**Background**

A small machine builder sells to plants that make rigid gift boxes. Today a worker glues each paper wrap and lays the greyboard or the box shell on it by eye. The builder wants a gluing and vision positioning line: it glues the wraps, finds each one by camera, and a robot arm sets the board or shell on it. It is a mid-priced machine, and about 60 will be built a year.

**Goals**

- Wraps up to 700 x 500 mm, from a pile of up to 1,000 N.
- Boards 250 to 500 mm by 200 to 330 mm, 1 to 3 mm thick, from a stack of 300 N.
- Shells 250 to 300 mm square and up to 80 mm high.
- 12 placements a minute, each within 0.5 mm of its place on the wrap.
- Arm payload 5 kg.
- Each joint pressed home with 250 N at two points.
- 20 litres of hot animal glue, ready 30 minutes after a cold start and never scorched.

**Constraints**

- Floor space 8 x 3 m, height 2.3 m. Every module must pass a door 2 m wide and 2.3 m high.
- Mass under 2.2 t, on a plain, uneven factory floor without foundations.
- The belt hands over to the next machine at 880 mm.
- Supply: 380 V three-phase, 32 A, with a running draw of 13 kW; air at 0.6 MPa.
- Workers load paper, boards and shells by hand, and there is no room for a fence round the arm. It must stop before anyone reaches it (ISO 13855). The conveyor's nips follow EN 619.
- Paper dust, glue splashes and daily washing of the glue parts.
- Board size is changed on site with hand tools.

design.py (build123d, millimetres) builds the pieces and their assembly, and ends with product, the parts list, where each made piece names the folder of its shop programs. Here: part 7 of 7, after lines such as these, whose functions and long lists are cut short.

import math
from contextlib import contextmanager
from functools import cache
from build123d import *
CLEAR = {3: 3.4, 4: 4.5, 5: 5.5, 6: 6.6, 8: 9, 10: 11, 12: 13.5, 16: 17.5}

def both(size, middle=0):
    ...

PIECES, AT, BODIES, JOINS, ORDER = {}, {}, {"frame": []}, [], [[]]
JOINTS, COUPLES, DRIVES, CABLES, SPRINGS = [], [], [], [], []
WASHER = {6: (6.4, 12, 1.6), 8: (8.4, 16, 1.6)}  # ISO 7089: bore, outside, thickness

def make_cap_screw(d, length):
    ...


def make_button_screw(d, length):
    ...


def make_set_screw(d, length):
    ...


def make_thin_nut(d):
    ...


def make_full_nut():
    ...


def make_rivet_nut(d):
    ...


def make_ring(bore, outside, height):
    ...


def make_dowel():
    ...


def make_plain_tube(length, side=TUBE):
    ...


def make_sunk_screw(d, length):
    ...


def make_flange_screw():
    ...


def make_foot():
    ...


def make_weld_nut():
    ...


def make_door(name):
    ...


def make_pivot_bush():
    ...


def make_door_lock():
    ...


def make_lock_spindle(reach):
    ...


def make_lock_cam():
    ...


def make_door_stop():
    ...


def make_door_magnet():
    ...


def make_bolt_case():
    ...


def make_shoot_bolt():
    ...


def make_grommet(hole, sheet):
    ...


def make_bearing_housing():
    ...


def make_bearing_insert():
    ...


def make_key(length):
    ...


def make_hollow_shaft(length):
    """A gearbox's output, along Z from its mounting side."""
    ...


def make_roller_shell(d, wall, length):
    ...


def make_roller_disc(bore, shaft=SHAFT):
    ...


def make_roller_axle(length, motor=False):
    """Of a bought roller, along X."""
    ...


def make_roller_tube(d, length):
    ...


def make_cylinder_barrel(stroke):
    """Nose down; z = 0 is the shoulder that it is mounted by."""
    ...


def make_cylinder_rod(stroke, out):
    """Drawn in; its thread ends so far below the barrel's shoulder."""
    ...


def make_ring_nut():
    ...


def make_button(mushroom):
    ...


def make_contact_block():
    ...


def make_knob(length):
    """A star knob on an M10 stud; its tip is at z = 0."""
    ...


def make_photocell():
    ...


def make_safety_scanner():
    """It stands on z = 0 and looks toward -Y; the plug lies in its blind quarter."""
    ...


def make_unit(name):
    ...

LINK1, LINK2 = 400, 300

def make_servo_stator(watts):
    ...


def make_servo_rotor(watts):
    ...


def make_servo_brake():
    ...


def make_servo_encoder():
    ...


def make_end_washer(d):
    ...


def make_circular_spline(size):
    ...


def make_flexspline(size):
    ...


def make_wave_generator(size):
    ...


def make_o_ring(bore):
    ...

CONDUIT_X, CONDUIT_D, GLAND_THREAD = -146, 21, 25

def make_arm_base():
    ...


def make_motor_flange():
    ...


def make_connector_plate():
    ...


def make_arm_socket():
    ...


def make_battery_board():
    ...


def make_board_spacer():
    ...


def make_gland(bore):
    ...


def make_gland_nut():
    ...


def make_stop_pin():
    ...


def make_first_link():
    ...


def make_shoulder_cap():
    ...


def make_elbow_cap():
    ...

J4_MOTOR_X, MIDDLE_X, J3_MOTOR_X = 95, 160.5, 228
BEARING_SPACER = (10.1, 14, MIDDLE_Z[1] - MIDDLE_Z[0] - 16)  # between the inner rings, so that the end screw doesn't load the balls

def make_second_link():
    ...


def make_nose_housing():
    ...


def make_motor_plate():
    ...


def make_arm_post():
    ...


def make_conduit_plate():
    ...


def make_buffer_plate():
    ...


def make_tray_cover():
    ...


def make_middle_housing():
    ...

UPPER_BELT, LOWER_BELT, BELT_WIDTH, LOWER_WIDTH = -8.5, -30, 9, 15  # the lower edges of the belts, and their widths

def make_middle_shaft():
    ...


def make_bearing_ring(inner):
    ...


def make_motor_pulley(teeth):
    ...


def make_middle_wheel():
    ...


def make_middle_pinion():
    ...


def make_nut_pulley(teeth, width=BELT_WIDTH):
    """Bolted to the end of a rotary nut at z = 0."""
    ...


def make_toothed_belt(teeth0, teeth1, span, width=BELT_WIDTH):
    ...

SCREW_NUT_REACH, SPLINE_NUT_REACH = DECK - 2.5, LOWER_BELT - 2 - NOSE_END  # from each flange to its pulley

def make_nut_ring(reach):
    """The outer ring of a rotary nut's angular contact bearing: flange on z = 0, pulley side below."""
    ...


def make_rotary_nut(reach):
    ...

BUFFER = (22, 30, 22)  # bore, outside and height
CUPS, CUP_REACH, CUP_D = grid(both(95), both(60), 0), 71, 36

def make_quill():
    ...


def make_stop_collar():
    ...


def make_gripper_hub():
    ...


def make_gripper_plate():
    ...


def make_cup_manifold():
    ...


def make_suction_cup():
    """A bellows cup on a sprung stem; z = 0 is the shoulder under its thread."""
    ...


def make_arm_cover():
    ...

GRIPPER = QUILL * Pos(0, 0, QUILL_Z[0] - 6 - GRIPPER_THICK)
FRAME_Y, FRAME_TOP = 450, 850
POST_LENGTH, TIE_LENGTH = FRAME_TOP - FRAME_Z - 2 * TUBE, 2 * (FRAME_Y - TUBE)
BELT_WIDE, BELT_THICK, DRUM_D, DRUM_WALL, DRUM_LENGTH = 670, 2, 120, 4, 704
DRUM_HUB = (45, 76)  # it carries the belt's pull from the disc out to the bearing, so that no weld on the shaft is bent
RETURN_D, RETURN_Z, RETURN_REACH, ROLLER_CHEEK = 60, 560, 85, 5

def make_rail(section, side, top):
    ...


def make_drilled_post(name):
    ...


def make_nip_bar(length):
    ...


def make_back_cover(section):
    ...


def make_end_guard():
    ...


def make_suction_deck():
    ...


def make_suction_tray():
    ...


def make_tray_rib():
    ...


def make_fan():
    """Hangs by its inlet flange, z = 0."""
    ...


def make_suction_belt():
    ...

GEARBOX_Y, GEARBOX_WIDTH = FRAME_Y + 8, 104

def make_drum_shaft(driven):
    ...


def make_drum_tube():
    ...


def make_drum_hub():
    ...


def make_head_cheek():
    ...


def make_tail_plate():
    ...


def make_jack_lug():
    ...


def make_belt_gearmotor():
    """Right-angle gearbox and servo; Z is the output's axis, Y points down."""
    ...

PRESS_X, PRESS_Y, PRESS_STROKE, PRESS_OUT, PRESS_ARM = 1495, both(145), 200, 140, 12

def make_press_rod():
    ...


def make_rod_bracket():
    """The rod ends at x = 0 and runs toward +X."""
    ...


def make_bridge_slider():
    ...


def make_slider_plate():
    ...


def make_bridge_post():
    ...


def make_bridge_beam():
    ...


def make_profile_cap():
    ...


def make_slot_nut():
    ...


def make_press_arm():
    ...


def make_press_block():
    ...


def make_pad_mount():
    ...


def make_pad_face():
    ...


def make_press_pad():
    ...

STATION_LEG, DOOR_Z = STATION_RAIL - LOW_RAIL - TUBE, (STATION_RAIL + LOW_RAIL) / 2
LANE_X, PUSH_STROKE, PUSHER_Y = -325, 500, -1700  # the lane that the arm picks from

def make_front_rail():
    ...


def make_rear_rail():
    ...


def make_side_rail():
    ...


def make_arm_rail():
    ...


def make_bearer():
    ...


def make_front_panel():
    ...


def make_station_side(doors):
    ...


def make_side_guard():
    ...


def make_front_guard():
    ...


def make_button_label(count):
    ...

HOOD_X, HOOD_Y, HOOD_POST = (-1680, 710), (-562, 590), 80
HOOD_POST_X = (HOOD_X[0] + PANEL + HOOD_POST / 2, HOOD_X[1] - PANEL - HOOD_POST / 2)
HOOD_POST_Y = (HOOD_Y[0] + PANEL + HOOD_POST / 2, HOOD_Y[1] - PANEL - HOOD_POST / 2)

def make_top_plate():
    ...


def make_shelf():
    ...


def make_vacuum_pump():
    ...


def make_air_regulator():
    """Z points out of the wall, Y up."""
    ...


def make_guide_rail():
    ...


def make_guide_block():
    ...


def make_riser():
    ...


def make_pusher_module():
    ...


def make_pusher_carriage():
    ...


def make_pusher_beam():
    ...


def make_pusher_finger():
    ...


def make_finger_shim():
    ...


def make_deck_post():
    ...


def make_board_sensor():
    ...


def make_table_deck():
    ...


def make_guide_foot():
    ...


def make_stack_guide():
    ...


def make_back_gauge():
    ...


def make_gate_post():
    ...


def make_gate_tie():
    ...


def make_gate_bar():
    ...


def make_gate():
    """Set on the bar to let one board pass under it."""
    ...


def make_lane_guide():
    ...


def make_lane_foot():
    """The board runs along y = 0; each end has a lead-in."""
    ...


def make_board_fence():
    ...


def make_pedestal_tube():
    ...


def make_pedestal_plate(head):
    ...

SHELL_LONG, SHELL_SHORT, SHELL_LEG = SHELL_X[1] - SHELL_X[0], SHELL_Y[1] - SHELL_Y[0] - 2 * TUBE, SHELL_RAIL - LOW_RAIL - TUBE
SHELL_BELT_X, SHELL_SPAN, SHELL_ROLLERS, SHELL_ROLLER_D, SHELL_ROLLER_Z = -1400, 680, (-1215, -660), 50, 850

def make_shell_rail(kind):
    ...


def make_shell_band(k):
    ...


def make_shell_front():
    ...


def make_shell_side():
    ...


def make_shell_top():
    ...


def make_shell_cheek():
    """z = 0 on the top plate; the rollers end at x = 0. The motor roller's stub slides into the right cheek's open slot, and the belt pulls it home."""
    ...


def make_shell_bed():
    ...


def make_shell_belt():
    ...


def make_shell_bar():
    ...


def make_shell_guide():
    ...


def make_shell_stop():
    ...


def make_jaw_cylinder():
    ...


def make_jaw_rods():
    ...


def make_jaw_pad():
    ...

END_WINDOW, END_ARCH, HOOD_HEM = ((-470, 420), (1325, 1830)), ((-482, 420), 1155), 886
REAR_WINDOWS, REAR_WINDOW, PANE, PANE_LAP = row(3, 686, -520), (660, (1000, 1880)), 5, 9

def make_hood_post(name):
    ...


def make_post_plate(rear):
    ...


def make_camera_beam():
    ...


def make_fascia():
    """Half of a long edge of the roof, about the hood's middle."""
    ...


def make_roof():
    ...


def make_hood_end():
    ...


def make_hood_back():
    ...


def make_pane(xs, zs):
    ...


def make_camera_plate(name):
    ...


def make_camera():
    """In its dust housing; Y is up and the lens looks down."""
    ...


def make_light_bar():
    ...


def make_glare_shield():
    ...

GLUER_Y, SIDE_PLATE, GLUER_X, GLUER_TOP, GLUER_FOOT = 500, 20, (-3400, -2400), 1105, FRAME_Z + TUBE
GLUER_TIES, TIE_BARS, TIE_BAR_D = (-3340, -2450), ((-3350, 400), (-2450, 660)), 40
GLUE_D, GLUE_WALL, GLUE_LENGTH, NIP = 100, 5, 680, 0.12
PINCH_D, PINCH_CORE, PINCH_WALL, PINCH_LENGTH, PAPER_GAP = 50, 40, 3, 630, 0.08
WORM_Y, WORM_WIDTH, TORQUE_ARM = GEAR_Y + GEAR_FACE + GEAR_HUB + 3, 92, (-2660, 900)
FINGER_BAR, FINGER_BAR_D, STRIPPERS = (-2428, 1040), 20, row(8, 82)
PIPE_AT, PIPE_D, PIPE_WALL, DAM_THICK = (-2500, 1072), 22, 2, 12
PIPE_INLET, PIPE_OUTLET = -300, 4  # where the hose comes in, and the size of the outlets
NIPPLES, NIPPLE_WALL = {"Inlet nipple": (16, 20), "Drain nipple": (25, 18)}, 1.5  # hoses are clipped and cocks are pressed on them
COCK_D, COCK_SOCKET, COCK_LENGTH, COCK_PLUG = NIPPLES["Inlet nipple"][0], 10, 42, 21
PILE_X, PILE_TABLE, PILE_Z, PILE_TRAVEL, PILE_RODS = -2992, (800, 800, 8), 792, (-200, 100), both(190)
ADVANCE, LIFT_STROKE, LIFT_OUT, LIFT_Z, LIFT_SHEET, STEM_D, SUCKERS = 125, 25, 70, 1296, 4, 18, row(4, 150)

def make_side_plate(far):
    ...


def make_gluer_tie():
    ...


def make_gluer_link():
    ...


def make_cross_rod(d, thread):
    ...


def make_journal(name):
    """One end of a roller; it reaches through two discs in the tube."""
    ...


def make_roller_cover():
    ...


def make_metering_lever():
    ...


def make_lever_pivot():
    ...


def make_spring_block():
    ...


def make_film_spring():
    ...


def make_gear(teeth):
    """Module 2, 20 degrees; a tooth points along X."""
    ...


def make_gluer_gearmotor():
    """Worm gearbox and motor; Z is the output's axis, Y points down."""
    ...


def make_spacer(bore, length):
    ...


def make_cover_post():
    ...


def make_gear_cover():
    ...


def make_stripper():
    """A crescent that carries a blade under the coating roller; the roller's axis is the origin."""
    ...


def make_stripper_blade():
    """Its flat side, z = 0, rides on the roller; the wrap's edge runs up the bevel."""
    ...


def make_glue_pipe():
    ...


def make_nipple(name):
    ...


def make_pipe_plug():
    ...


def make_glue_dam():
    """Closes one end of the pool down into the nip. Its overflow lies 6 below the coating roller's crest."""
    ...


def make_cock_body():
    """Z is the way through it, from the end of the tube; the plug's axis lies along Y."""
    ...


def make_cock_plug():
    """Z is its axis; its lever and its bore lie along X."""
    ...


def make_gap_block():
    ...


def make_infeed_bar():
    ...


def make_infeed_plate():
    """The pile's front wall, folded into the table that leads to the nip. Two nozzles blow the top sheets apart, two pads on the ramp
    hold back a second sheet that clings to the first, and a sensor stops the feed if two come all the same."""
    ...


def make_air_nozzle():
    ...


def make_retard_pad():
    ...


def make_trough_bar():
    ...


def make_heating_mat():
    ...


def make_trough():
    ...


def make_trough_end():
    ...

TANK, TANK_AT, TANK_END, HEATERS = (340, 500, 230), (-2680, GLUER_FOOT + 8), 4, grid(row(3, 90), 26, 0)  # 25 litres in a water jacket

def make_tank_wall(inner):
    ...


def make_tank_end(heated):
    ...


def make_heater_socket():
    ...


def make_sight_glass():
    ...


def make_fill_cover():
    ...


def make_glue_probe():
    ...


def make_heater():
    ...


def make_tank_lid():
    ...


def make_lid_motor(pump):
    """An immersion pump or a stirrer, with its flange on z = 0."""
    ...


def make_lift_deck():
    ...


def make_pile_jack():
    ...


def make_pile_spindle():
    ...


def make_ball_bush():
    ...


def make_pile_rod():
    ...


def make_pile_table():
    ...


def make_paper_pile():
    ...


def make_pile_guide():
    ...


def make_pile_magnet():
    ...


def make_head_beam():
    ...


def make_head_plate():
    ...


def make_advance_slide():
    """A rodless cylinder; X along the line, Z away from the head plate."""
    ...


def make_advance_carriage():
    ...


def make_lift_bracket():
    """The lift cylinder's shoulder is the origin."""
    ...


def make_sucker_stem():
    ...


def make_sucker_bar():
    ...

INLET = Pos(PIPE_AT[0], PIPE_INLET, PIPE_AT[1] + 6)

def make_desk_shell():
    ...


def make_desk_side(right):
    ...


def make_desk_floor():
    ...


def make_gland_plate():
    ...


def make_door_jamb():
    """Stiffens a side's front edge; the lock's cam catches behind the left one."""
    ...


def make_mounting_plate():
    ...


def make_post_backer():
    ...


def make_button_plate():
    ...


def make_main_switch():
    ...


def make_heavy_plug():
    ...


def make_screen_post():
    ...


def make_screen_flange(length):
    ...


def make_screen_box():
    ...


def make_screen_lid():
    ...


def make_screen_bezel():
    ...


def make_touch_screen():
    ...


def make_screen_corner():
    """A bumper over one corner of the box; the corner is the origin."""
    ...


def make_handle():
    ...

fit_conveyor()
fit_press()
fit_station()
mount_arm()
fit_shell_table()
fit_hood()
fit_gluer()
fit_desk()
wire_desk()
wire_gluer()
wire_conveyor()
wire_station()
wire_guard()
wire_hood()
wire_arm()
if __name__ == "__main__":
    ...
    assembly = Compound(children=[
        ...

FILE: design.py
        *[p * make_weld_nut() for p in AT["Weld nut"]],  # Weld nut
        *[p * make_rivet_nut(8) for p in AT["Rivet nut M8"]],  # Rivet nut M8
        *[p * make_rivet_nut(6) for p in AT["Rivet nut M6"]],  # Rivet nut M6
        *[p * make_rivet_nut(4) for p in AT["Rivet nut M4"]],  # Rivet nut M4
        *[p * make_foot() for p in AT["Foot"]],  # Foot
        *[p * make_thin_nut(16) for p in AT["Nut M16"]],  # Nut M16
        *[p * make_roller_axle(TIE_LENGTH - 2 * ROLLER_CHEEK) for p in AT["Return roller axle"]],  # Return roller axle
        *[p * make_roller_tube(RETURN_D, TIE_LENGTH - 2 * ROLLER_CHEEK) for p in AT["Return roller tube"]],  # Return roller tube
        *[p * make_cap_screw(8, 16) for p in AT["Screw M8x16"]],  # Screw M8x16
        *[p * make_unit("Belt terminals") for p in AT["Belt terminals"]],  # Belt terminals
        *[p * make_safety_scanner() for p in AT["Safety scanner"]],  # Safety scanner
        *[p * make_button_screw(4, 12) for p in AT["Button screw M4x12"]],  # Button screw M4x12
        *[p * make_rail("Outfeed", "near", False) for p in AT["Outfeed near sill"]],  # Outfeed near sill
        *[p * make_rail("Outfeed", "near", True) for p in AT["Outfeed near rail"]],  # Outfeed near rail
        *[p * make_drilled_post("Head post") for p in AT["Head post"]],  # Head post
        *[p * make_rail("Outfeed", "far", True) for p in AT["Outfeed far rail"]],  # Outfeed far rail
        *[p * make_end_guard() for p in AT["End guard"]],  # End guard
        *[p * make_door_stop() for p in AT["Door stop"]],  # Door stop
        *[p * make_rivet_nut(5) for p in AT["Rivet nut M5"]],  # Rivet nut M5
        *[p * make_door_magnet() for p in AT["Door magnet"]],  # Door magnet
        *[p * make_cap_screw(6, 12) for p in AT["Screw M6x12"]],  # Screw M6x12
        *[p * make_door("Left belt door") for p in AT["Left belt door"]],  # Left belt door
        *[p * make_pivot_bush() for p in AT["Pivot bush"]],  # Pivot bush
        *[p * make_cap_screw(5, 16) for p in AT["Screw M5x16"]],  # Screw M5x16
        *[p * make_bolt_case() for p in AT["Bolt case"]],  # Bolt case
        *[p * make_shoot_bolt() for p in AT["Shoot bolt"]],  # Shoot bolt
        *[p * make_button_screw(4, 8) for p in AT["Button screw M4x8"]],  # Button screw M4x8
        *[p * make_door("Right belt door") for p in AT["Right belt door"]],  # Right belt door
        *[p * make_door_lock() for p in AT["Black lock"]],  # Black lock
        *[p * make_lock_spindle(25) for p in AT["Lock spindle 25"]],  # Lock spindle 25
        *[p * make_thin_nut(20) for p in AT["Nut M20x1.5"]],  # Nut M20x1.5
        *[p * make_lock_cam() for p in AT["Lock cam"]],  # Lock cam
        *[p * make_cap_screw(5, 12) for p in AT["Screw M5x12"]],  # Screw M5x12
        *[p * make_door("End belt door") for p in AT["End belt door"]],  # End belt door
        *[p * make_lock_spindle(50) for p in AT["Lock spindle 50"]],  # Lock spindle 50
        *[p * make_cap_screw(10, 16) for p in AT["Screw M10x16"]],  # Screw M10x16
        *[p * make_full_nut() for p in AT["Full nut M10"]],  # Full nut M10
        *[p * make_drum_shaft(True) for p in AT["Head shaft"]],  # Head shaft
        *[p * make_drum_hub() for p in AT["Drum hub"]],  # Drum hub
        *[p * make_drum_tube() for p in AT["Drum tube"]],  # Drum tube
        *[p * make_roller_disc(DRUM_D - 2 * DRUM_WALL, DRUM_HUB[0]) for p in AT["Drum disc"]],  # Drum disc
        *[p * make_head_cheek() for p in AT["Head cheek"]],  # Head cheek
        *[p * make_bearing_housing() for p in AT["Bearing housing"]],  # Bearing housing
        *[p * make_bearing_insert() for p in AT["Bearing insert"]],  # Bearing insert
        *[p * make_flange_screw() for p in AT["Flange screw"]],  # Flange screw
        *[p * make_set_screw(6, 6) for p in AT["Set screw M6x6"]],  # Set screw M6x6
        *[p * make_drum_shaft(False) for p in AT["Tail shaft"]],  # Tail shaft
        *[p * make_tail_plate() for p in AT["Tail plate"]],  # Tail plate
        *[p * make_jack_lug() for p in AT["Jack lug"]],  # Jack lug
        *[p * make_nip_bar(TIE_LENGTH - 2 * ROLLER_CHEEK) for p in AT["Roller nip bar"]],  # Roller nip bar
        *[p * make_nip_bar(2 * FRAME_Y) for p in AT["Drum nip bar"]],  # Drum nip bar
        *[p * make_cap_screw(6, 25) for p in AT["Screw M6x25"]],  # Screw M6x25
        *[p * make_ring(*WASHER[8]) for p in AT["Washer M8"]],  # Washer M8
        *[p * make_cap_screw(8, 35) for p in AT["Screw M8x35"]],  # Screw M8x35
        *[p * make_knob(110) for p in AT["Knob 110"]],  # Knob 110
        *[p * make_suction_tray() for p in AT["Suction tray"]],  # Suction tray
        *[p * make_tray_rib() for p in AT["Tray rib"]],  # Tray rib
        *[p * make_suction_deck() for p in AT["Suction deck"]],  # Suction deck
        *[p * make_fan() for p in AT["Fan"]],  # Fan
        *[p * make_button_screw(6, 16) for p in AT["Button screw M6x16"]],  # Button screw M6x16

        *[p * make_suction_belt() for p in AT["Suction belt"]],  # Suction belt
        *[p * make_back_cover("Infeed") for p in AT["Infeed cover"]],  # Infeed cover
        *[p * make_grommet(40, 1.5) for p in AT["Grommet 40 x 1.5"]],  # Grommet 40 x 1.5
        *[p * make_back_cover("Outfeed") for p in AT["Outfeed cover"]],  # Outfeed cover
        *[p * make_button(True) for p in AT["Stop button"]],  # Stop button
        *[p * make_contact_block() for p in AT["Contact block"]],  # Contact block
        *[p * make_key(63) for p in AT["Key 63"]],  # Key 63
        *[p * make_belt_gearmotor() for p in AT["Belt gearmotor"]],  # Belt gearmotor
        *[p * make_hollow_shaft(GEARBOX_WIDTH) for p in AT["Belt gearmotor output"]],  # Belt gearmotor output
        *[p * make_cap_screw(6, 20) for p in AT["Screw M6x20"]],  # Screw M6x20
        *[p * make_slider_plate() for p in AT["Slider plate"]],  # Slider plate
        *[p * make_bridge_post() for p in AT["Bridge post"]],  # Bridge post
        *[p * make_bridge_slider() for p in AT["Bridge slider"]],  # Bridge slider
        *[p * make_press_rod() for p in AT["Press rod"]],  # Press rod
        *[p * make_rod_bracket() for p in AT["Rod bracket"]],  # Rod bracket
        *[p * make_set_screw(6, 10) for p in AT["Set screw M6x10"]],  # Set screw M6x10
        *[p * make_knob(20) for p in AT["Knob 20"]],  # Knob 20
        *[p * make_bridge_beam() for p in AT["Bridge beam"]],  # Bridge beam
        *[p * make_cap_screw(6, 35) for p in AT["Screw M6x35"]],  # Screw M6x35
        *[p * make_slot_nut() for p in AT["Slot nut"]],  # Slot nut
        *[p * make_press_arm() for p in AT["Press arm"]],  # Press arm
        *[p * make_ring(*WASHER[6]) for p in AT["Washer M6"]],  # Washer M6
        *[p * make_cylinder_barrel(PRESS_STROKE) for p in AT["Cylinder 200 barrel"]],  # Cylinder 200 barrel
        *[p * make_cylinder_rod(PRESS_STROKE, PRESS_OUT) for p in AT["Cylinder 200 rod"]],  # Cylinder 200 rod
        *[p * make_ring_nut() for p in AT["Ring nut"]],  # Ring nut
        *[p * make_thin_nut(10) for p in AT["Nut M10x1.25"]],  # Nut M10x1.25
        *[p * make_press_block() for p in AT["Press block"]],  # Press block
        *[p * make_pad_mount() for p in AT["Pad mount"]],  # Pad mount
        *[p * make_press_pad() for p in AT["Press pad"]],  # Press pad
        *[p * make_sunk_screw(6, 20) for p in AT["Sunk screw M6x20"]],  # Sunk screw M6x20
        *[p * make_pad_face() for p in AT["Press pad face"]],  # Press pad face
        *[p * make_profile_cap() for p in AT["Profile cap"]],  # Profile cap
        *[p * make_front_rail() for p in AT["Front rail"]],  # Front rail
        *[p * make_rear_rail() for p in AT["Rear rail"]],  # Rear rail
        *[p * make_side_rail() for p in AT["Side rail"]],  # Side rail
        *[p * make_bearer() for p in AT["Bearer"]],  # Bearer
        *[p * make_plain_tube(STATION_LEG) for p in AT["Station leg"]],  # Station leg
        *[p * make_arm_rail() for p in AT["Arm rail"]],  # Arm rail
        *[p * make_front_panel() for p in AT["Front panel"]],  # Front panel
        *[p * make_station_side(False) for p in AT["Left panel"]],  # Left panel
        *[p * make_station_side(True) for p in AT["Right panel"]],  # Right panel
        *[p * make_side_guard() for p in AT["Side guard"]],  # Side guard
        *[p * make_front_guard() for p in AT["Front guard"]],  # Front guard
        *[p * make_shelf() for p in AT["Shelf"]],  # Shelf
        *[p * make_unit("Arm controller") for p in AT["Arm controller"]],  # Arm controller
        *[p * make_unit("Vision computer") for p in AT["Vision computer"]],  # Vision computer
        *[p * make_unit("Valve island") for p in AT["Valve island"]],  # Valve island
        *[p * make_unit("Station terminals") for p in AT["Station terminals"]],  # Station terminals
        *[p * make_unit("Station inputs") for p in AT["Station inputs"]],  # Station inputs
        *[p * make_unit("Roller driver") for p in AT["Roller driver"]],  # Roller driver
        *[p * make_unit("Pusher drive") for p in AT["Pusher drive"]],  # Pusher drive
        *[p * make_vacuum_pump() for p in AT["Vacuum pump"]],  # Vacuum pump
        *[p * make_grommet(70, 2) for p in AT["Grommet 70 x 2"]],  # Grommet 70 x 2
        *[p * make_air_regulator() for p in AT["Air regulator"]],  # Air regulator
        *[p * make_button_label(1) for p in AT["Single label"]],  # Single label
        *[p * make_button_label(3) for p in AT["Triple label"]],  # Triple label
        *[p * make_button(False) for p in AT["Green button"]],  # Green button
        *[p * make_button(False) for p in AT["White button"]],  # White button
        *[p * make_door("Left front door") for p in AT["Left front door"]],  # Left front door
        *[p * make_door("Right front door") for p in AT["Right front door"]],  # Right front door
        *[p * make_door_lock() for p in AT["Chrome lock"]],  # Chrome lock
        *[p * make_door("Near side door") for p in AT["Near side door"]],  # Near side door
        *[p * make_door("Far side door") for p in AT["Far side door"]],  # Far side door
        *[p * make_top_plate() for p in AT["Top plate"]],  # Top plate
        *[p * make_guide_rail() for p in AT["Guide rail"]],  # Guide rail
        *[p * make_guide_block() for p in AT["Guide block"]],  # Guide block
        *[p * make_pusher_module() for p in AT["Pusher module"]],  # Pusher module
        *[p * make_pusher_carriage() for p in AT["Pusher carriage"]],  # Pusher carriage
        *[p * make_riser() for p in AT["Riser"]],  # Riser
        *[p * make_pusher_beam() for p in AT["Pusher beam"]],  # Pusher beam
        *[p * make_cap_screw(5, 65) for p in AT["Screw M5x65"]],  # Screw M5x65
        *[p * make_set_screw(6, 20) for p in AT["Set screw M6x20"]],  # Set screw M6x20
        *[p * make_deck_post() for p in AT["Deck post"]],  # Deck post
        *[p * make_table_deck() for p in AT["Table deck"]],  # Table deck
        *[p * make_board_sensor() for p in AT["Board sensor"]],  # Board sensor
        *[p * make_thin_nut(12) for p in AT["Nut M12x1"]],  # Nut M12x1
        *[p * make_gate_bar() for p in AT["Gate bar"]],  # Gate bar
        *[p * make_gate_post() for p in AT["Gate post"]],  # Gate post
        *[p * make_gate_tie() for p in AT["Gate tie"]],  # Gate tie
        *[p * make_gate() for p in AT["Gate"]],  # Gate
        *[p * make_finger_shim() for p in AT["Finger shim"]],  # Finger shim
        *[p * make_pusher_finger() for p in AT["Pusher finger"]],  # Pusher finger
        *[p * make_guide_foot() for p in AT["Guide foot"]],  # Guide foot
        *[p * make_stack_guide() for p in AT["Stack guide"]],  # Stack guide
        *[p * make_back_gauge() for p in AT["Back gauge"]],  # Back gauge
        *[p * make_lane_foot() for p in AT["Lane foot"]],  # Lane foot
        *[p * make_lane_guide() for p in AT["Lane guide"]],  # Lane guide
        *[p * make_board_fence() for p in AT["Board fence"]],  # Board fence
        *[p * make_cap_screw(6, 30) for p in AT["Screw M6x30"]],  # Screw M6x30
        *[p * make_dowel() for p in AT["Dowel"]],  # Dowel
        *[p * make_pedestal_plate(False) for p in AT["Pedestal foot"]],  # Pedestal foot
        *[p * make_pedestal_tube() for p in AT["Pedestal tube"]],  # Pedestal tube
        *[p * make_pedestal_plate(True) for p in AT["Pedestal head"]],  # Pedestal head
        *[p * make_arm_base() for p in AT["Arm base"]],  # Arm base
        *[p * make_motor_flange() for p in AT["Motor flange"]],  # Motor flange
        *[p * make_o_ring(50) for p in AT["O-ring 50"]],  # O-ring 50
        *[p * make_servo_stator(400) for p in AT["Servo 400 W stator"]],  # Servo 400 W stator
        *[p * make_servo_rotor(400) for p in AT["Servo 400 W rotor"]],  # Servo 400 W rotor
        *[p * make_servo_encoder() for p in AT["Servo 400 W encoder"]],  # Servo 400 W encoder
        *[p * make_wave_generator(32) for p in AT["Wave generator 32"]],  # Wave generator 32
        *[p * make_end_washer(5) for p in AT["End washer M5"]],  # End washer M5
        *[p * make_o_ring(104) for p in AT["O-ring 104"]],  # O-ring 104
        *[p * make_circular_spline(32) for p in AT["Circular spline 32"]],  # Circular spline 32
        *[p * make_flexspline(32) for p in AT["Flexspline 32"]],  # Flexspline 32
        *[p * make_cap_screw(4, 35) for p in AT["Screw M4x35"]],  # Screw M4x35
        *[p * make_connector_plate() for p in AT["Connector plate"]],  # Connector plate
        *[p * make_arm_socket() for p in AT["Arm socket"]],  # Arm socket
        *[p * make_cap_screw(3, 8) for p in AT["Screw M3x8"]],  # Screw M3x8
        *[p * make_board_spacer() for p in AT["Board spacer"]],  # Board spacer
        *[p * make_battery_board() for p in AT["Battery board"]],  # Battery board
        *[p * make_gland(CONDUIT_D) for p in AT["Conduit gland"]],  # Conduit gland
        *[p * make_o_ring(56) for p in AT["O-ring 56"]],  # O-ring 56
        *[p * make_first_link() for p in AT["First link"]],  # First link
        *[p * make_stop_pin() for p in AT["Stop pin"]],  # Stop pin
        *[p * make_cap_screw(4, 20) for p in AT["Screw M4x20"]],  # Screw M4x20
        *[p * make_shoulder_cap() for p in AT["Shoulder cap"]],  # Shoulder cap
        *[p * make_o_ring(40) for p in AT["O-ring 40"]],  # O-ring 40
        *[p * make_circular_spline(25) for p in AT["Circular spline 25"]],  # Circular spline 25
        *[p * make_flexspline(25) for p in AT["Flexspline 25"]],  # Flexspline 25
        *[p * make_cap_screw(3, 20) for p in AT["Screw M3x20"]],  # Screw M3x20
        *[p * make_elbow_cap() for p in AT["Elbow cap"]],  # Elbow cap
        *[p * make_o_ring(84) for p in AT["O-ring 84"]],  # O-ring 84
        *[p * make_second_link() for p in AT["Second link"]],  # Second link
        *[p * make_servo_stator(200) for p in AT["Servo 200 W stator"]],  # Servo 200 W stator
        *[p * make_servo_rotor(200) for p in AT["Servo 200 W rotor"]],  # Servo 200 W rotor
        *[p * make_servo_encoder() for p in AT["Servo 200 W encoder"]],  # Servo 200 W encoder
        *[p * make_motor_plate() for p in AT["Motor plate"]],  # Motor plate
        *[p * make_servo_stator(200) for p in AT["Servo 200 W braked stator"]],  # Servo 200 W braked stator
        *[p * make_servo_rotor(200) for p in AT["Servo 200 W braked rotor"]],  # Servo 200 W braked rotor
        *[p * make_servo_brake() for p in AT["Servo 200 W braked brake"]],  # Servo 200 W braked brake
        *[p * make_servo_encoder() for p in AT["Servo 200 W braked encoder"]],  # Servo 200 W braked encoder
        *[p * make_wave_generator(25) for p in AT["Wave generator 25"]],  # Wave generator 25
        *[p * make_end_washer(4) for p in AT["End washer M4"]],  # End washer M4
        *[p * make_motor_pulley(22) for p in AT["Motor pulley 22"]],  # Motor pulley 22
        *[p * make_motor_pulley(48) for p in AT["Motor pulley 48"]],  # Motor pulley 48
        *[p * make_nut_ring(SCREW_NUT_REACH) for p in AT["Screw nut ring"]],  # Screw nut ring
        *[p * make_rotary_nut(SCREW_NUT_REACH) for p in AT["Screw nut"]],  # Screw nut
        *[p * make_nut_pulley(48) for p in AT["Nut pulley 48"]],  # Nut pulley 48
        *[p * make_middle_housing() for p in AT["Middle housing"]],  # Middle housing
        *[p * make_bearing_ring(False) for p in AT["Bearing outer ring"]],  # Bearing outer ring
        *[p * make_bearing_ring(True) for p in AT["Bearing inner ring"]],  # Bearing inner ring
        *[p * make_ring(*BEARING_SPACER) for p in AT["Bearing spacer"]],  # Bearing spacer
        *[p * make_middle_shaft() for p in AT["Middle shaft"]],  # Middle shaft
        *[p * make_middle_wheel() for p in AT["Middle wheel"]],  # Middle wheel
        *[p * make_middle_pinion() for p in AT["Middle pinion"]],  # Middle pinion
        *[p * make_toothed_belt(48, 48, LINK2 - J3_MOTOR_X) for p in AT["Toothed belt 288"]],  # Toothed belt 288
        *[p * make_toothed_belt(22, 66, MIDDLE_X - J4_MOTOR_X) for p in AT["Toothed belt 270"]],  # Toothed belt 270
        *[p * make_toothed_belt(20, 80, LINK2 - MIDDLE_X, LOWER_WIDTH) for p in AT["Toothed belt 435"]],  # Toothed belt 435
        *[p * make_nose_housing() for p in AT["Nose housing"]],  # Nose housing
        *[p * make_nut_ring(SPLINE_NUT_REACH) for p in AT["Spline nut ring"]],  # Spline nut ring
        *[p * make_rotary_nut(SPLINE_NUT_REACH) for p in AT["Spline nut"]],  # Spline nut
        *[p * make_nut_pulley(80, LOWER_WIDTH) for p in AT["Nut pulley 80"]],  # Nut pulley 80
        *[p * make_quill() for p in AT["Quill"]],  # Quill
        *[p * make_arm_post() for p in AT["Arm post"]],  # Arm post
        *[p * make_conduit_plate() for p in AT["Conduit plate"]],  # Conduit plate
        *[p * make_buffer_plate() for p in AT["Buffer plate"]],  # Buffer plate
        *[p * make_ring(*BUFFER) for p in AT["Quill buffer"]],  # Quill buffer
        *[p * make_arm_cover() for p in AT["Arm cover"]],  # Arm cover
        *[p * make_grommet(12, 3) for p in AT["Grommet 12 x 3"]],  # Grommet 12 x 3
        *[p * make_tray_cover() for p in AT["Tray cover"]],  # Tray cover
        *[p * make_stop_collar() for p in AT["Stop collar"]],  # Stop collar
        *[p * make_gripper_plate() for p in AT["Gripper plate"]],  # Gripper plate
        *[p * make_gripper_hub() for p in AT["Gripper hub"]],  # Gripper hub
        *[p * make_cup_manifold() for p in AT["Cup manifold"]],  # Cup manifold
        *[p * make_suction_cup() for p in AT["Suction cup"]],  # Suction cup
        *[p * make_cap_screw(10, 35) for p in AT["Screw M10x35"]],  # Screw M10x35
        *[p * make_shell_rail("sill") for p in AT["Shell sill"]],  # Shell sill
        *[p * make_plain_tube(SHELL_SHORT) for p in AT["Shell tie"]],  # Shell tie
        *[p * make_plain_tube(SHELL_LEG) for p in AT["Shell leg"]],  # Shell leg
        *[p * make_shell_rail("top") for p in AT["Shell rail"]],  # Shell rail
        *[p * make_shell_front() for p in AT["Shell front"]],  # Shell front
        *[p * make_shell_band(0) for p in AT["Shell skirt"]],  # Shell skirt
        *[p * make_shell_band(1) for p in AT["Shell band"]],  # Shell band
        *[p * make_shell_side() for p in AT["Shell side"]],  # Shell side
        *[p * make_shell_top() for p in AT["Shell top"]],  # Shell top
        *[p * make_grommet(24, 6) for p in AT["Grommet 24 x 6"]],  # Grommet 24 x 6
        *[p * make_shell_bed() for p in AT["Shell bed"]],  # Shell bed
        *[p * make_shell_cheek() for p in AT["Shell cheek"]],  # Shell cheek
        *[p * make_roller_axle(SHELL_SPAN) for p in AT["Shell roller axle"]],  # Shell roller axle
        *[p * make_roller_tube(SHELL_ROLLER_D, SHELL_SPAN) for p in AT["Shell roller tube"]],  # Shell roller tube
        *[p * make_roller_axle(SHELL_SPAN, motor=True) for p in AT["Motor roller axle"]],  # Motor roller axle
        *[p * make_roller_tube(SHELL_ROLLER_D, SHELL_SPAN) for p in AT["Motor roller tube"]],  # Motor roller tube
        *[p * make_shell_belt() for p in AT["Shell belt"]],  # Shell belt
        *[p * make_shell_bar() for p in AT["Shell bar"]],  # Shell bar
        *[p * make_shell_guide() for p in AT["Shell guide"]],  # Shell guide
        *[p * make_shell_stop() for p in AT["Shell stop"]],  # Shell stop
        *[p * make_photocell() for p in AT["Photocell"]],  # Photocell
        *[p * make_jaw_cylinder() for p in AT["Jaw cylinder"]],  # Jaw cylinder
        *[p * make_jaw_rods() for p in AT["Jaw rods"]],  # Jaw rods
        *[p * make_jaw_pad() for p in AT["Jaw pad"]],  # Jaw pad
        *[p * make_sunk_screw(4, 12) for p in AT["Sunk screw M4x12"]],  # Sunk screw M4x12
        *[p * make_post_plate(False) for p in AT["Post plate"]],  # Post plate
        *[p * make_hood_post("Left hood post") for p in AT["Left hood post"]],  # Left hood post
        *[p * make_post_plate(True) for p in AT["Rear post plate"]],  # Rear post plate
        *[p * make_hood_post("Rear hood post") for p in AT["Rear hood post"]],  # Rear hood post
        *[p * make_hood_post("Right hood post") for p in AT["Right hood post"]],  # Right hood post
        *[p * make_plain_tube(HOOD_POST_X[1] - HOOD_POST_X[0] - HOOD_POST) for p in AT["Hood rail"]],  # Hood rail
        *[p * make_plain_tube(HOOD_POST_Y[1] - HOOD_POST_Y[0] - HOOD_POST) for p in AT["Hood tie"]],  # Hood tie
        *[p * make_camera_beam() for p in AT["Camera beam"]],  # Camera beam
        *[p * make_hood_back() for p in AT["Hood back"]],  # Hood back
        *[p * make_fascia() for p in AT["Fascia"]],  # Fascia
        *[p * make_roof() for p in AT["Roof"]],  # Roof
        *[p * make_hood_end() for p in AT["Hood end"]],  # Hood end
        *[p * make_pane(*END_WINDOW) for p in AT["End pane"]],  # End pane
        *[p * make_pane(tuple(both(REAR_WINDOW[0] / 2)), REAR_WINDOW[1]) for p in AT["Rear pane"]],  # Rear pane
        *[p * make_light_bar() for p in AT["Light bar"]],  # Light bar
        *[p * make_glare_shield() for p in AT["Glare shield"]],  # Glare shield
        *[p * make_camera_plate("Long camera plate") for p in AT["Long camera plate"]],  # Long camera plate
        *[p * make_camera() for p in AT["Camera"]],  # Camera
        *[p * make_camera_plate("Short camera plate") for p in AT["Short camera plate"]],  # Short camera plate
        *[p * make_cap_screw(8, 25) for p in AT["Screw M8x25"]],  # Screw M8x25
        *[p * make_side_plate(False) for p in AT["Near side plate"]],  # Near side plate
        *[p * make_unit("Feeder valves") for p in AT["Feeder valves"]],  # Feeder valves
        *[p * make_cross_rod(TIE_BAR_D, 10) for p in AT["Tie bar"]],  # Tie bar
        *[p * make_lift_deck() for p in AT["Lift deck"]],  # Lift deck
        *[p * make_head_beam() for p in AT["Head beam"]],  # Head beam
        *[p * make_infeed_bar() for p in AT["Infeed bar"]],  # Infeed bar
        *[p * make_trough_bar() for p in AT["Trough bar"]],  # Trough bar
        *[p * make_roller_shell(GLUE_D, GLUE_WALL, GLUE_LENGTH) for p in AT["Glue tube"]],  # Glue tube
        *[p * make_journal("Plain journal") for p in AT["Plain journal"]],  # Plain journal
        *[p * make_roller_disc(GLUE_D - 2 * GLUE_WALL) for p in AT["Glue disc"]],  # Glue disc
        *[p * make_journal("Driven journal") for p in AT["Driven journal"]],  # Driven journal
        *[p * make_journal("Keyed journal") for p in AT["Keyed journal"]],  # Keyed journal
        *[p * make_metering_lever() for p in AT["Metering lever"]],  # Metering lever
        *[p * make_lever_pivot() for p in AT["Lever pivot"]],  # Lever pivot
        *[p * make_roller_shell(PINCH_CORE, PINCH_WALL, PINCH_LENGTH) for p in AT["Pressure tube"]],  # Pressure tube
        *[p * make_roller_disc(PINCH_CORE - 2 * PINCH_WALL) for p in AT["Pressure disc"]],  # Pressure disc
        *[p * make_roller_cover() for p in AT["Roller cover"]],  # Roller cover
        *[p * make_side_plate(True) for p in AT["Far side plate"]],  # Far side plate
        *[p * make_spring_block() for p in AT["Spring block"]],  # Spring block
        *[p * make_film_spring() for p in AT["Film spring"]],  # Film spring
        *[p * make_set_screw(6, 45) for p in AT["Set screw M6x45"]],  # Set screw M6x45
        *[p * make_cross_rod(FINGER_BAR_D, 8) for p in AT["Finger bar"]],  # Finger bar
        *[p * make_stripper() for p in AT["Stripper"]],  # Stripper
        *[p * make_stripper_blade() for p in AT["Stripper blade"]],  # Stripper blade
        *[p * make_glue_pipe() for p in AT["Glue pipe"]],  # Glue pipe
        *[p * make_pipe_plug() for p in AT["Pipe plug"]],  # Pipe plug
        *[p * make_nipple("Inlet nipple") for p in AT["Inlet nipple"]],  # Inlet nipple
        *[p * make_glue_dam() for p in AT["Glue dam"]],  # Glue dam
        *[p * make_cock_body() for p in AT["Cock body"]],  # Cock body
        *[p * make_cock_plug() for p in AT["Cock plug"]],  # Cock plug
        *[p * make_gluer_tie() for p in AT["Gluer tie"]],  # Gluer tie
        *[p * make_gland(9) for p in AT["Cable gland 9"]],  # Cable gland 9
        *[p * make_key(28) for p in AT["Key 28"]],  # Key 28
        *[p * make_gear(50) for p in AT["Gear 50"]],  # Gear 50
        *[p * make_gear(25) for p in AT["Gear 25"]],  # Gear 25
        *[p * make_spacer(CLEAR[10], WORM_Y - GLUER_Y - SIDE_PLATE) for p in AT["Torque spacer"]],  # Torque spacer
        *[p * make_gluer_gearmotor() for p in AT["Gluer gearmotor"]],  # Gluer gearmotor
        *[p * make_hollow_shaft(WORM_WIDTH) for p in AT["Gluer gearmotor output"]],  # Gluer gearmotor output
        *[p * make_cap_screw(10, 60) for p in AT["Screw M10x60"]],  # Screw M10x60
        *[p * make_cover_post() for p in AT["Cover post"]],  # Cover post
        *[p * make_gear_cover() for p in AT["Gear cover"]],  # Gear cover
        *[p * make_gluer_link() for p in AT["Gluer link"]],  # Gluer link
        *[p * make_tank_wall(False) for p in AT["Tank jacket"]],  # Tank jacket
        *[p * make_tank_wall(True) for p in AT["Tank liner"]],  # Tank liner
        *[p * make_tank_end(True) for p in AT["Heater end"]],  # Heater end
        *[p * make_tank_end(False) for p in AT["Tank end"]],  # Tank end
        *[p * make_heater_socket() for p in AT["Heater socket"]],  # Heater socket
        *[p * make_heater() for p in AT["Heater"]],  # Heater
        *[p * make_sight_glass() for p in AT["Sight glass"]],  # Sight glass
        *[p * make_tank_lid() for p in AT["Tank lid"]],  # Tank lid
        *[p * make_fill_cover() for p in AT["Fill cover"]],  # Fill cover
        *[p * make_lid_motor(True) for p in AT["Glue pump"]],  # Glue pump
        *[p * make_lid_motor(False) for p in AT["Stirrer"]],  # Stirrer
        *[p * make_glue_probe() for p in AT["Glue probe"]],  # Glue probe
        *[p * make_heating_mat() for p in AT["Heating mat"]],  # Heating mat
        *[p * make_trough() for p in AT["Trough"]],  # Trough
        *[p * make_trough_end() for p in AT["Trough end"]],  # Trough end
        *[p * make_nipple("Drain nipple") for p in AT["Drain nipple"]],  # Drain nipple
        *[p * make_gap_block() for p in AT["Gap block"]],  # Gap block
        *[p * make_infeed_plate() for p in AT["Infeed plate"]],  # Infeed plate
        *[p * make_air_nozzle() for p in AT["Air nozzle"]],  # Air nozzle
        *[p * make_retard_pad() for p in AT["Retard pad"]],  # Retard pad
        *[p * make_pile_jack() for p in AT["Pile jack"]],  # Pile jack
        *[p * make_pile_spindle() for p in AT["Pile spindle"]],  # Pile spindle
        *[p * make_ball_bush() for p in AT["Ball bush"]],  # Ball bush
        *[p * make_pile_rod() for p in AT["Pile rod"]],  # Pile rod
        *[p * make_pile_table() for p in AT["Pile table"]],  # Pile table
        *[p * make_pile_magnet() for p in AT["Pile magnet"]],  # Pile magnet
        *[p * make_pile_guide() for p in AT["Pile guide"]],  # Pile guide
        *[p * make_paper_pile() for p in AT["Paper pile"]],  # Paper pile
        *[p * make_head_plate() for p in AT["Head plate"]],  # Head plate
        *[p * make_cap_screw(8, 50) for p in AT["Screw M8x50"]],  # Screw M8x50
        *[p * make_advance_slide() for p in AT["Advance slide"]],  # Advance slide
        *[p * make_advance_carriage() for p in AT["Advance carriage"]],  # Advance carriage
        *[p * make_lift_bracket() for p in AT["Lift bracket"]],  # Lift bracket
        *[p * make_cylinder_barrel(LIFT_STROKE) for p in AT["Cylinder 25 barrel"]],  # Cylinder 25 barrel
        *[p * make_cylinder_rod(LIFT_STROKE, LIFT_OUT) for p in AT["Cylinder 25 rod"]],  # Cylinder 25 rod
        *[p * make_sucker_stem() for p in AT["Sucker stem"]],  # Sucker stem
        *[p * make_sucker_bar() for p in AT["Sucker bar"]],  # Sucker bar
        *[p * make_spacer(CLEAR[8], 15) for p in AT["Desk spacer"]],  # Desk spacer
        *[p * make_desk_shell() for p in AT["Desk shell"]],  # Desk shell
        *[p * make_desk_floor() for p in AT["Desk floor"]],  # Desk floor
        *[p * make_desk_side(False) for p in AT["Desk left side"]],  # Desk left side
        *[p * make_desk_side(True) for p in AT["Desk right side"]],  # Desk right side
        *[p * make_door_jamb() for p in AT["Door jamb"]],  # Door jamb
        *[p * make_button_plate() for p in AT["Button plate"]],  # Button plate
        *[p * make_button(False) for p in AT["Red button"]],  # Red button
        *[p * make_button(False) for p in AT["Black button"]],  # Black button
        *[p * make_button(False) for p in AT["Amber lamp"]],  # Amber lamp
        *[p * make_main_switch() for p in AT["Main switch"]],  # Main switch
        *[p * make_heavy_plug() for p in AT["Heavy plug"]],  # Heavy plug
        *[p * make_screen_post() for p in AT["Screen post"]],  # Screen post
        *[p * make_screen_flange(250) for p in AT["Post base"]],  # Post base
        *[p * make_screen_flange(130) for p in AT["Post head"]],  # Post head
        *[p * make_screen_box() for p in AT["Screen box"]],  # Screen box
        *[p * make_screen_bezel() for p in AT["Screen bezel"]],  # Screen bezel
        *[p * make_touch_screen() for p in AT["Touch screen"]],  # Touch screen
        *[p * make_handle() for p in AT["Handle"]],  # Handle
        *[p * make_screen_lid() for p in AT["Screen lid"]],  # Screen lid
        *[p * make_screen_corner() for p in AT["Screen corner"]],  # Screen corner
        *[p * make_post_backer() for p in AT["Post backer"]],  # Post backer
        *[p * make_mounting_plate() for p in AT["Mounting plate"]],  # Mounting plate
        *[p * make_unit("Main breaker") for p in AT["Main breaker"]],  # Main breaker
        *[p * make_unit("Contactor") for p in AT["Contactor"]],  # Contactor
        *[p * make_unit("Safety relay") for p in AT["Safety relay"]],  # Safety relay
        *[p * make_unit("Power supply") for p in AT["Power supply"]],  # Power supply
        *[p * make_unit("PLC") for p in AT["PLC"]],  # PLC
        *[p * make_unit("Heat controller") for p in AT["Heat controller"]],  # Heat controller
        *[p * make_unit("Belt drive") for p in AT["Belt drive"]],  # Belt drive
        *[p * make_unit("Branch fuses") for p in AT["Branch fuses"]],  # Branch fuses
        *[p * make_unit("Gluer inverter") for p in AT["Gluer inverter"]],  # Gluer inverter
        *[p * make_unit("Terminal row") for p in AT["Terminal row"]],  # Terminal row
        *[p * make_unit("Branch breakers") for p in AT["Branch breakers"]],  # Branch breakers
        *[p * make_unit("Motor starters") for p in AT["Motor starters"]],  # Motor starters
        *[p * make_door("Desk door") for p in AT["Desk door"]],  # Desk door
        *[p * make_gland_plate() for p in AT["Gland plate"]],  # Gland plate
        *[p * make_gland(16) for p in AT["Cable gland 16"]],  # Cable gland 16
        *[p * make_gland_nut() for p in AT["Gland nut"]],  # Gland nut
    ])

    PICK, PLACE, SHELL = {"J1": -2, "J2": -55, "J4": 57}, {"J1": 100, "J2": -29, "J4": -71}, {"J1": 164, "J2": 114.5, "J4": -98.5}
    product = {
        "name": "Gluing and vision positioning line for rigid boxes, with a SCARA arm",
        "yearly": 60,

        # Tail plates, gates, guides and fence are set in slots or wide holes and screwed fast, and the metering levers swing by a tenth of a degree; all are listed with the frame
        "pieces": PIECES, "bodies": BODIES, "joins": JOINS, "joints": JOINTS, "couples": COUPLES, "drives": DRIVES, "springs": SPRINGS,
        "tools": [{"on": "Gripper plate-1", "at": list((GRIPPER * Pos(0, 0, -CUP_REACH)).position), "payload_kg": 5},
                  {"on": "Pile table-1", "at": [PILE_X, 0, PILE_Z + PILE_TABLE[2]], "payload_kg": 70}],  # a full pile, less the paper that is drawn
        "carries": [{"on": ["Pile table-1"], "newtons": 1000}, {"on": ["Table deck-1"], "newtons": 300}],
        # The pedestal's dowel holes are reamed on the bench, from under the top plate, with the two bolted together.
        "tolerances": {"together": [["Top plate", "Pedestal foot"]]},
        # Supply rails
        # 380 V three-phase 32 A: mains lead, main switch, main breaker. It feeds the 24 V supply, and through two contactors in series the branch breakers:
        #   belt drive (4 A, 12 peak) - belt servo by a heavy plug, its encoder by a cable of its own
        #   gluer inverter (2.2 A) - roller motor; pile inverter (1.3 A) - jack motor, its brake and limit switches
        #   heat controller (9 A) with the glue probe - three heaters, each with thermostat and thermal fuse, and the glue hose's trace heating
        #   motor starters - three fans (1.1 A each), stirrer, vacuum pump (1.6 A)
        # 220 V, one phase and neutral, each on a breaker: heating mat (1.8 A); pusher drive (2.8 A, 8 peak), in the station - pusher servo and encoder;
        #   arm controller (8 A) - arm cable - base socket - J1 servo (2.8 A, 8.4 peak), and through the conduit
        #   J2, J3 and J4 (1.6 A, 4.8 peak), their encoders, J3's 24 V brake and the gripper's vacuum switch
        # 24 V 20 A, through the branch fuses: PLC - touch screen, 18 buttons,
        #   the sheet sensor and 4 reed switches; station inputs - four buttons, board sensor, pressure switch, valve island, roller driver and pusher drive;
        #   vision computer - two PoE cameras and four light bars; guard relay (0.7 A, on a fuse of its own) - two safety scanners, the arm's reset and start buttons
        # 3 V: the battery board keeps the arm's four encoders counting
        # The station's plug uses 19 of its 32 poles: arm 2, pusher drive 2, vacuum pump 3, 24 V 2, stop buttons 4, safe torque off 2, roller driver 2, guard relay 2.
        # Five stop buttons open both channels of the safety relay. At once it cuts the roller driver's 24 V, vents the air and has the drives brake;
        #   0.5 s later it takes their torque off, drops both contactors and sets the brakes.
        # A foot in either scanner's field opens both channels of the guard relay. At once the arm brakes, and the PLC holds feeder, belts, pusher and presses;
        #   0.5 s later contacts in series with the safety relay's take the arm's torque off and set J3's brake. It runs again only with the field clear, after reset and start.
        # Every power cable carries an earth core; desk, desk door, gluer, station and both conveyor frames have earth studs.
        # Air, 0.6 MPa: regulator - valve island - press cylinders, shell jaw and feeder valves. Vacuum: pump - valve island - gripper.
        "cables": CABLES,
        "order": ORDER[0],
        "show": [{"move": {**PICK, "J3": 50, "pusher": PUSH_STROKE, "advance": -ADVANCE, "shell belt": 360}, "seconds": 1},
                 {"move": {"J3": -37, "suckers": LIFT_STROKE}, "seconds": 0.4},
                 {"move": {"J3": 60, "suckers": 0}, "seconds": 0.4},
                 {"move": {**PLACE, "pusher": 0, "advance": 0, "glue rollers": 600, "belt": 600}, "seconds": 1.2},
                 {"move": {"J3": -110, "press 1": PRESS_STROKE, "press 2": PRESS_STROKE, "pile": 10}, "seconds": 0.7},
                 {"move": {"J3": 60, "press 1": 0, "press 2": 0, "shell jaw": 40}, "seconds": 0.7},
                 {"move": {**SHELL, "glue rollers": 1020, "belt": 1200}, "seconds": 0.8},
                 {"move": {"J3": -108}, "seconds": 0.4},
                 {"move": {"J3": 60, "shell jaw": 0}, "seconds": 0.4},
                 {"move": {**PLACE, "glue rollers": 1440, "pile": 0}, "seconds": 0.8},
                 {"move": {"J1": 0, "J2": 0, "J4": 0}, "seconds": 0.6}],
        "spec": {"grams": 1900000, "volts": 380, "watts": 13000, "hot": {"Heating mat-1": 70, **{f"Heater-{k + 1}": 90 for k in range(len(HEATERS))}},
                 "flows": [{"of": "glue", "bar": 0.5, "in": list((INLET * Pos(0, 0, NIPPLES["Inlet nipple"][1] + COCK_LENGTH - 3)).position),
                            "out": [PIPE_AT[0], 0, PIPE_AT[1] - PIPE_D / 2 + 1], "open": {"glue cock": 0}, "shut": {"glue cock": 90}, "bore": PIPE_OUTLET - 0.5}]},
    }
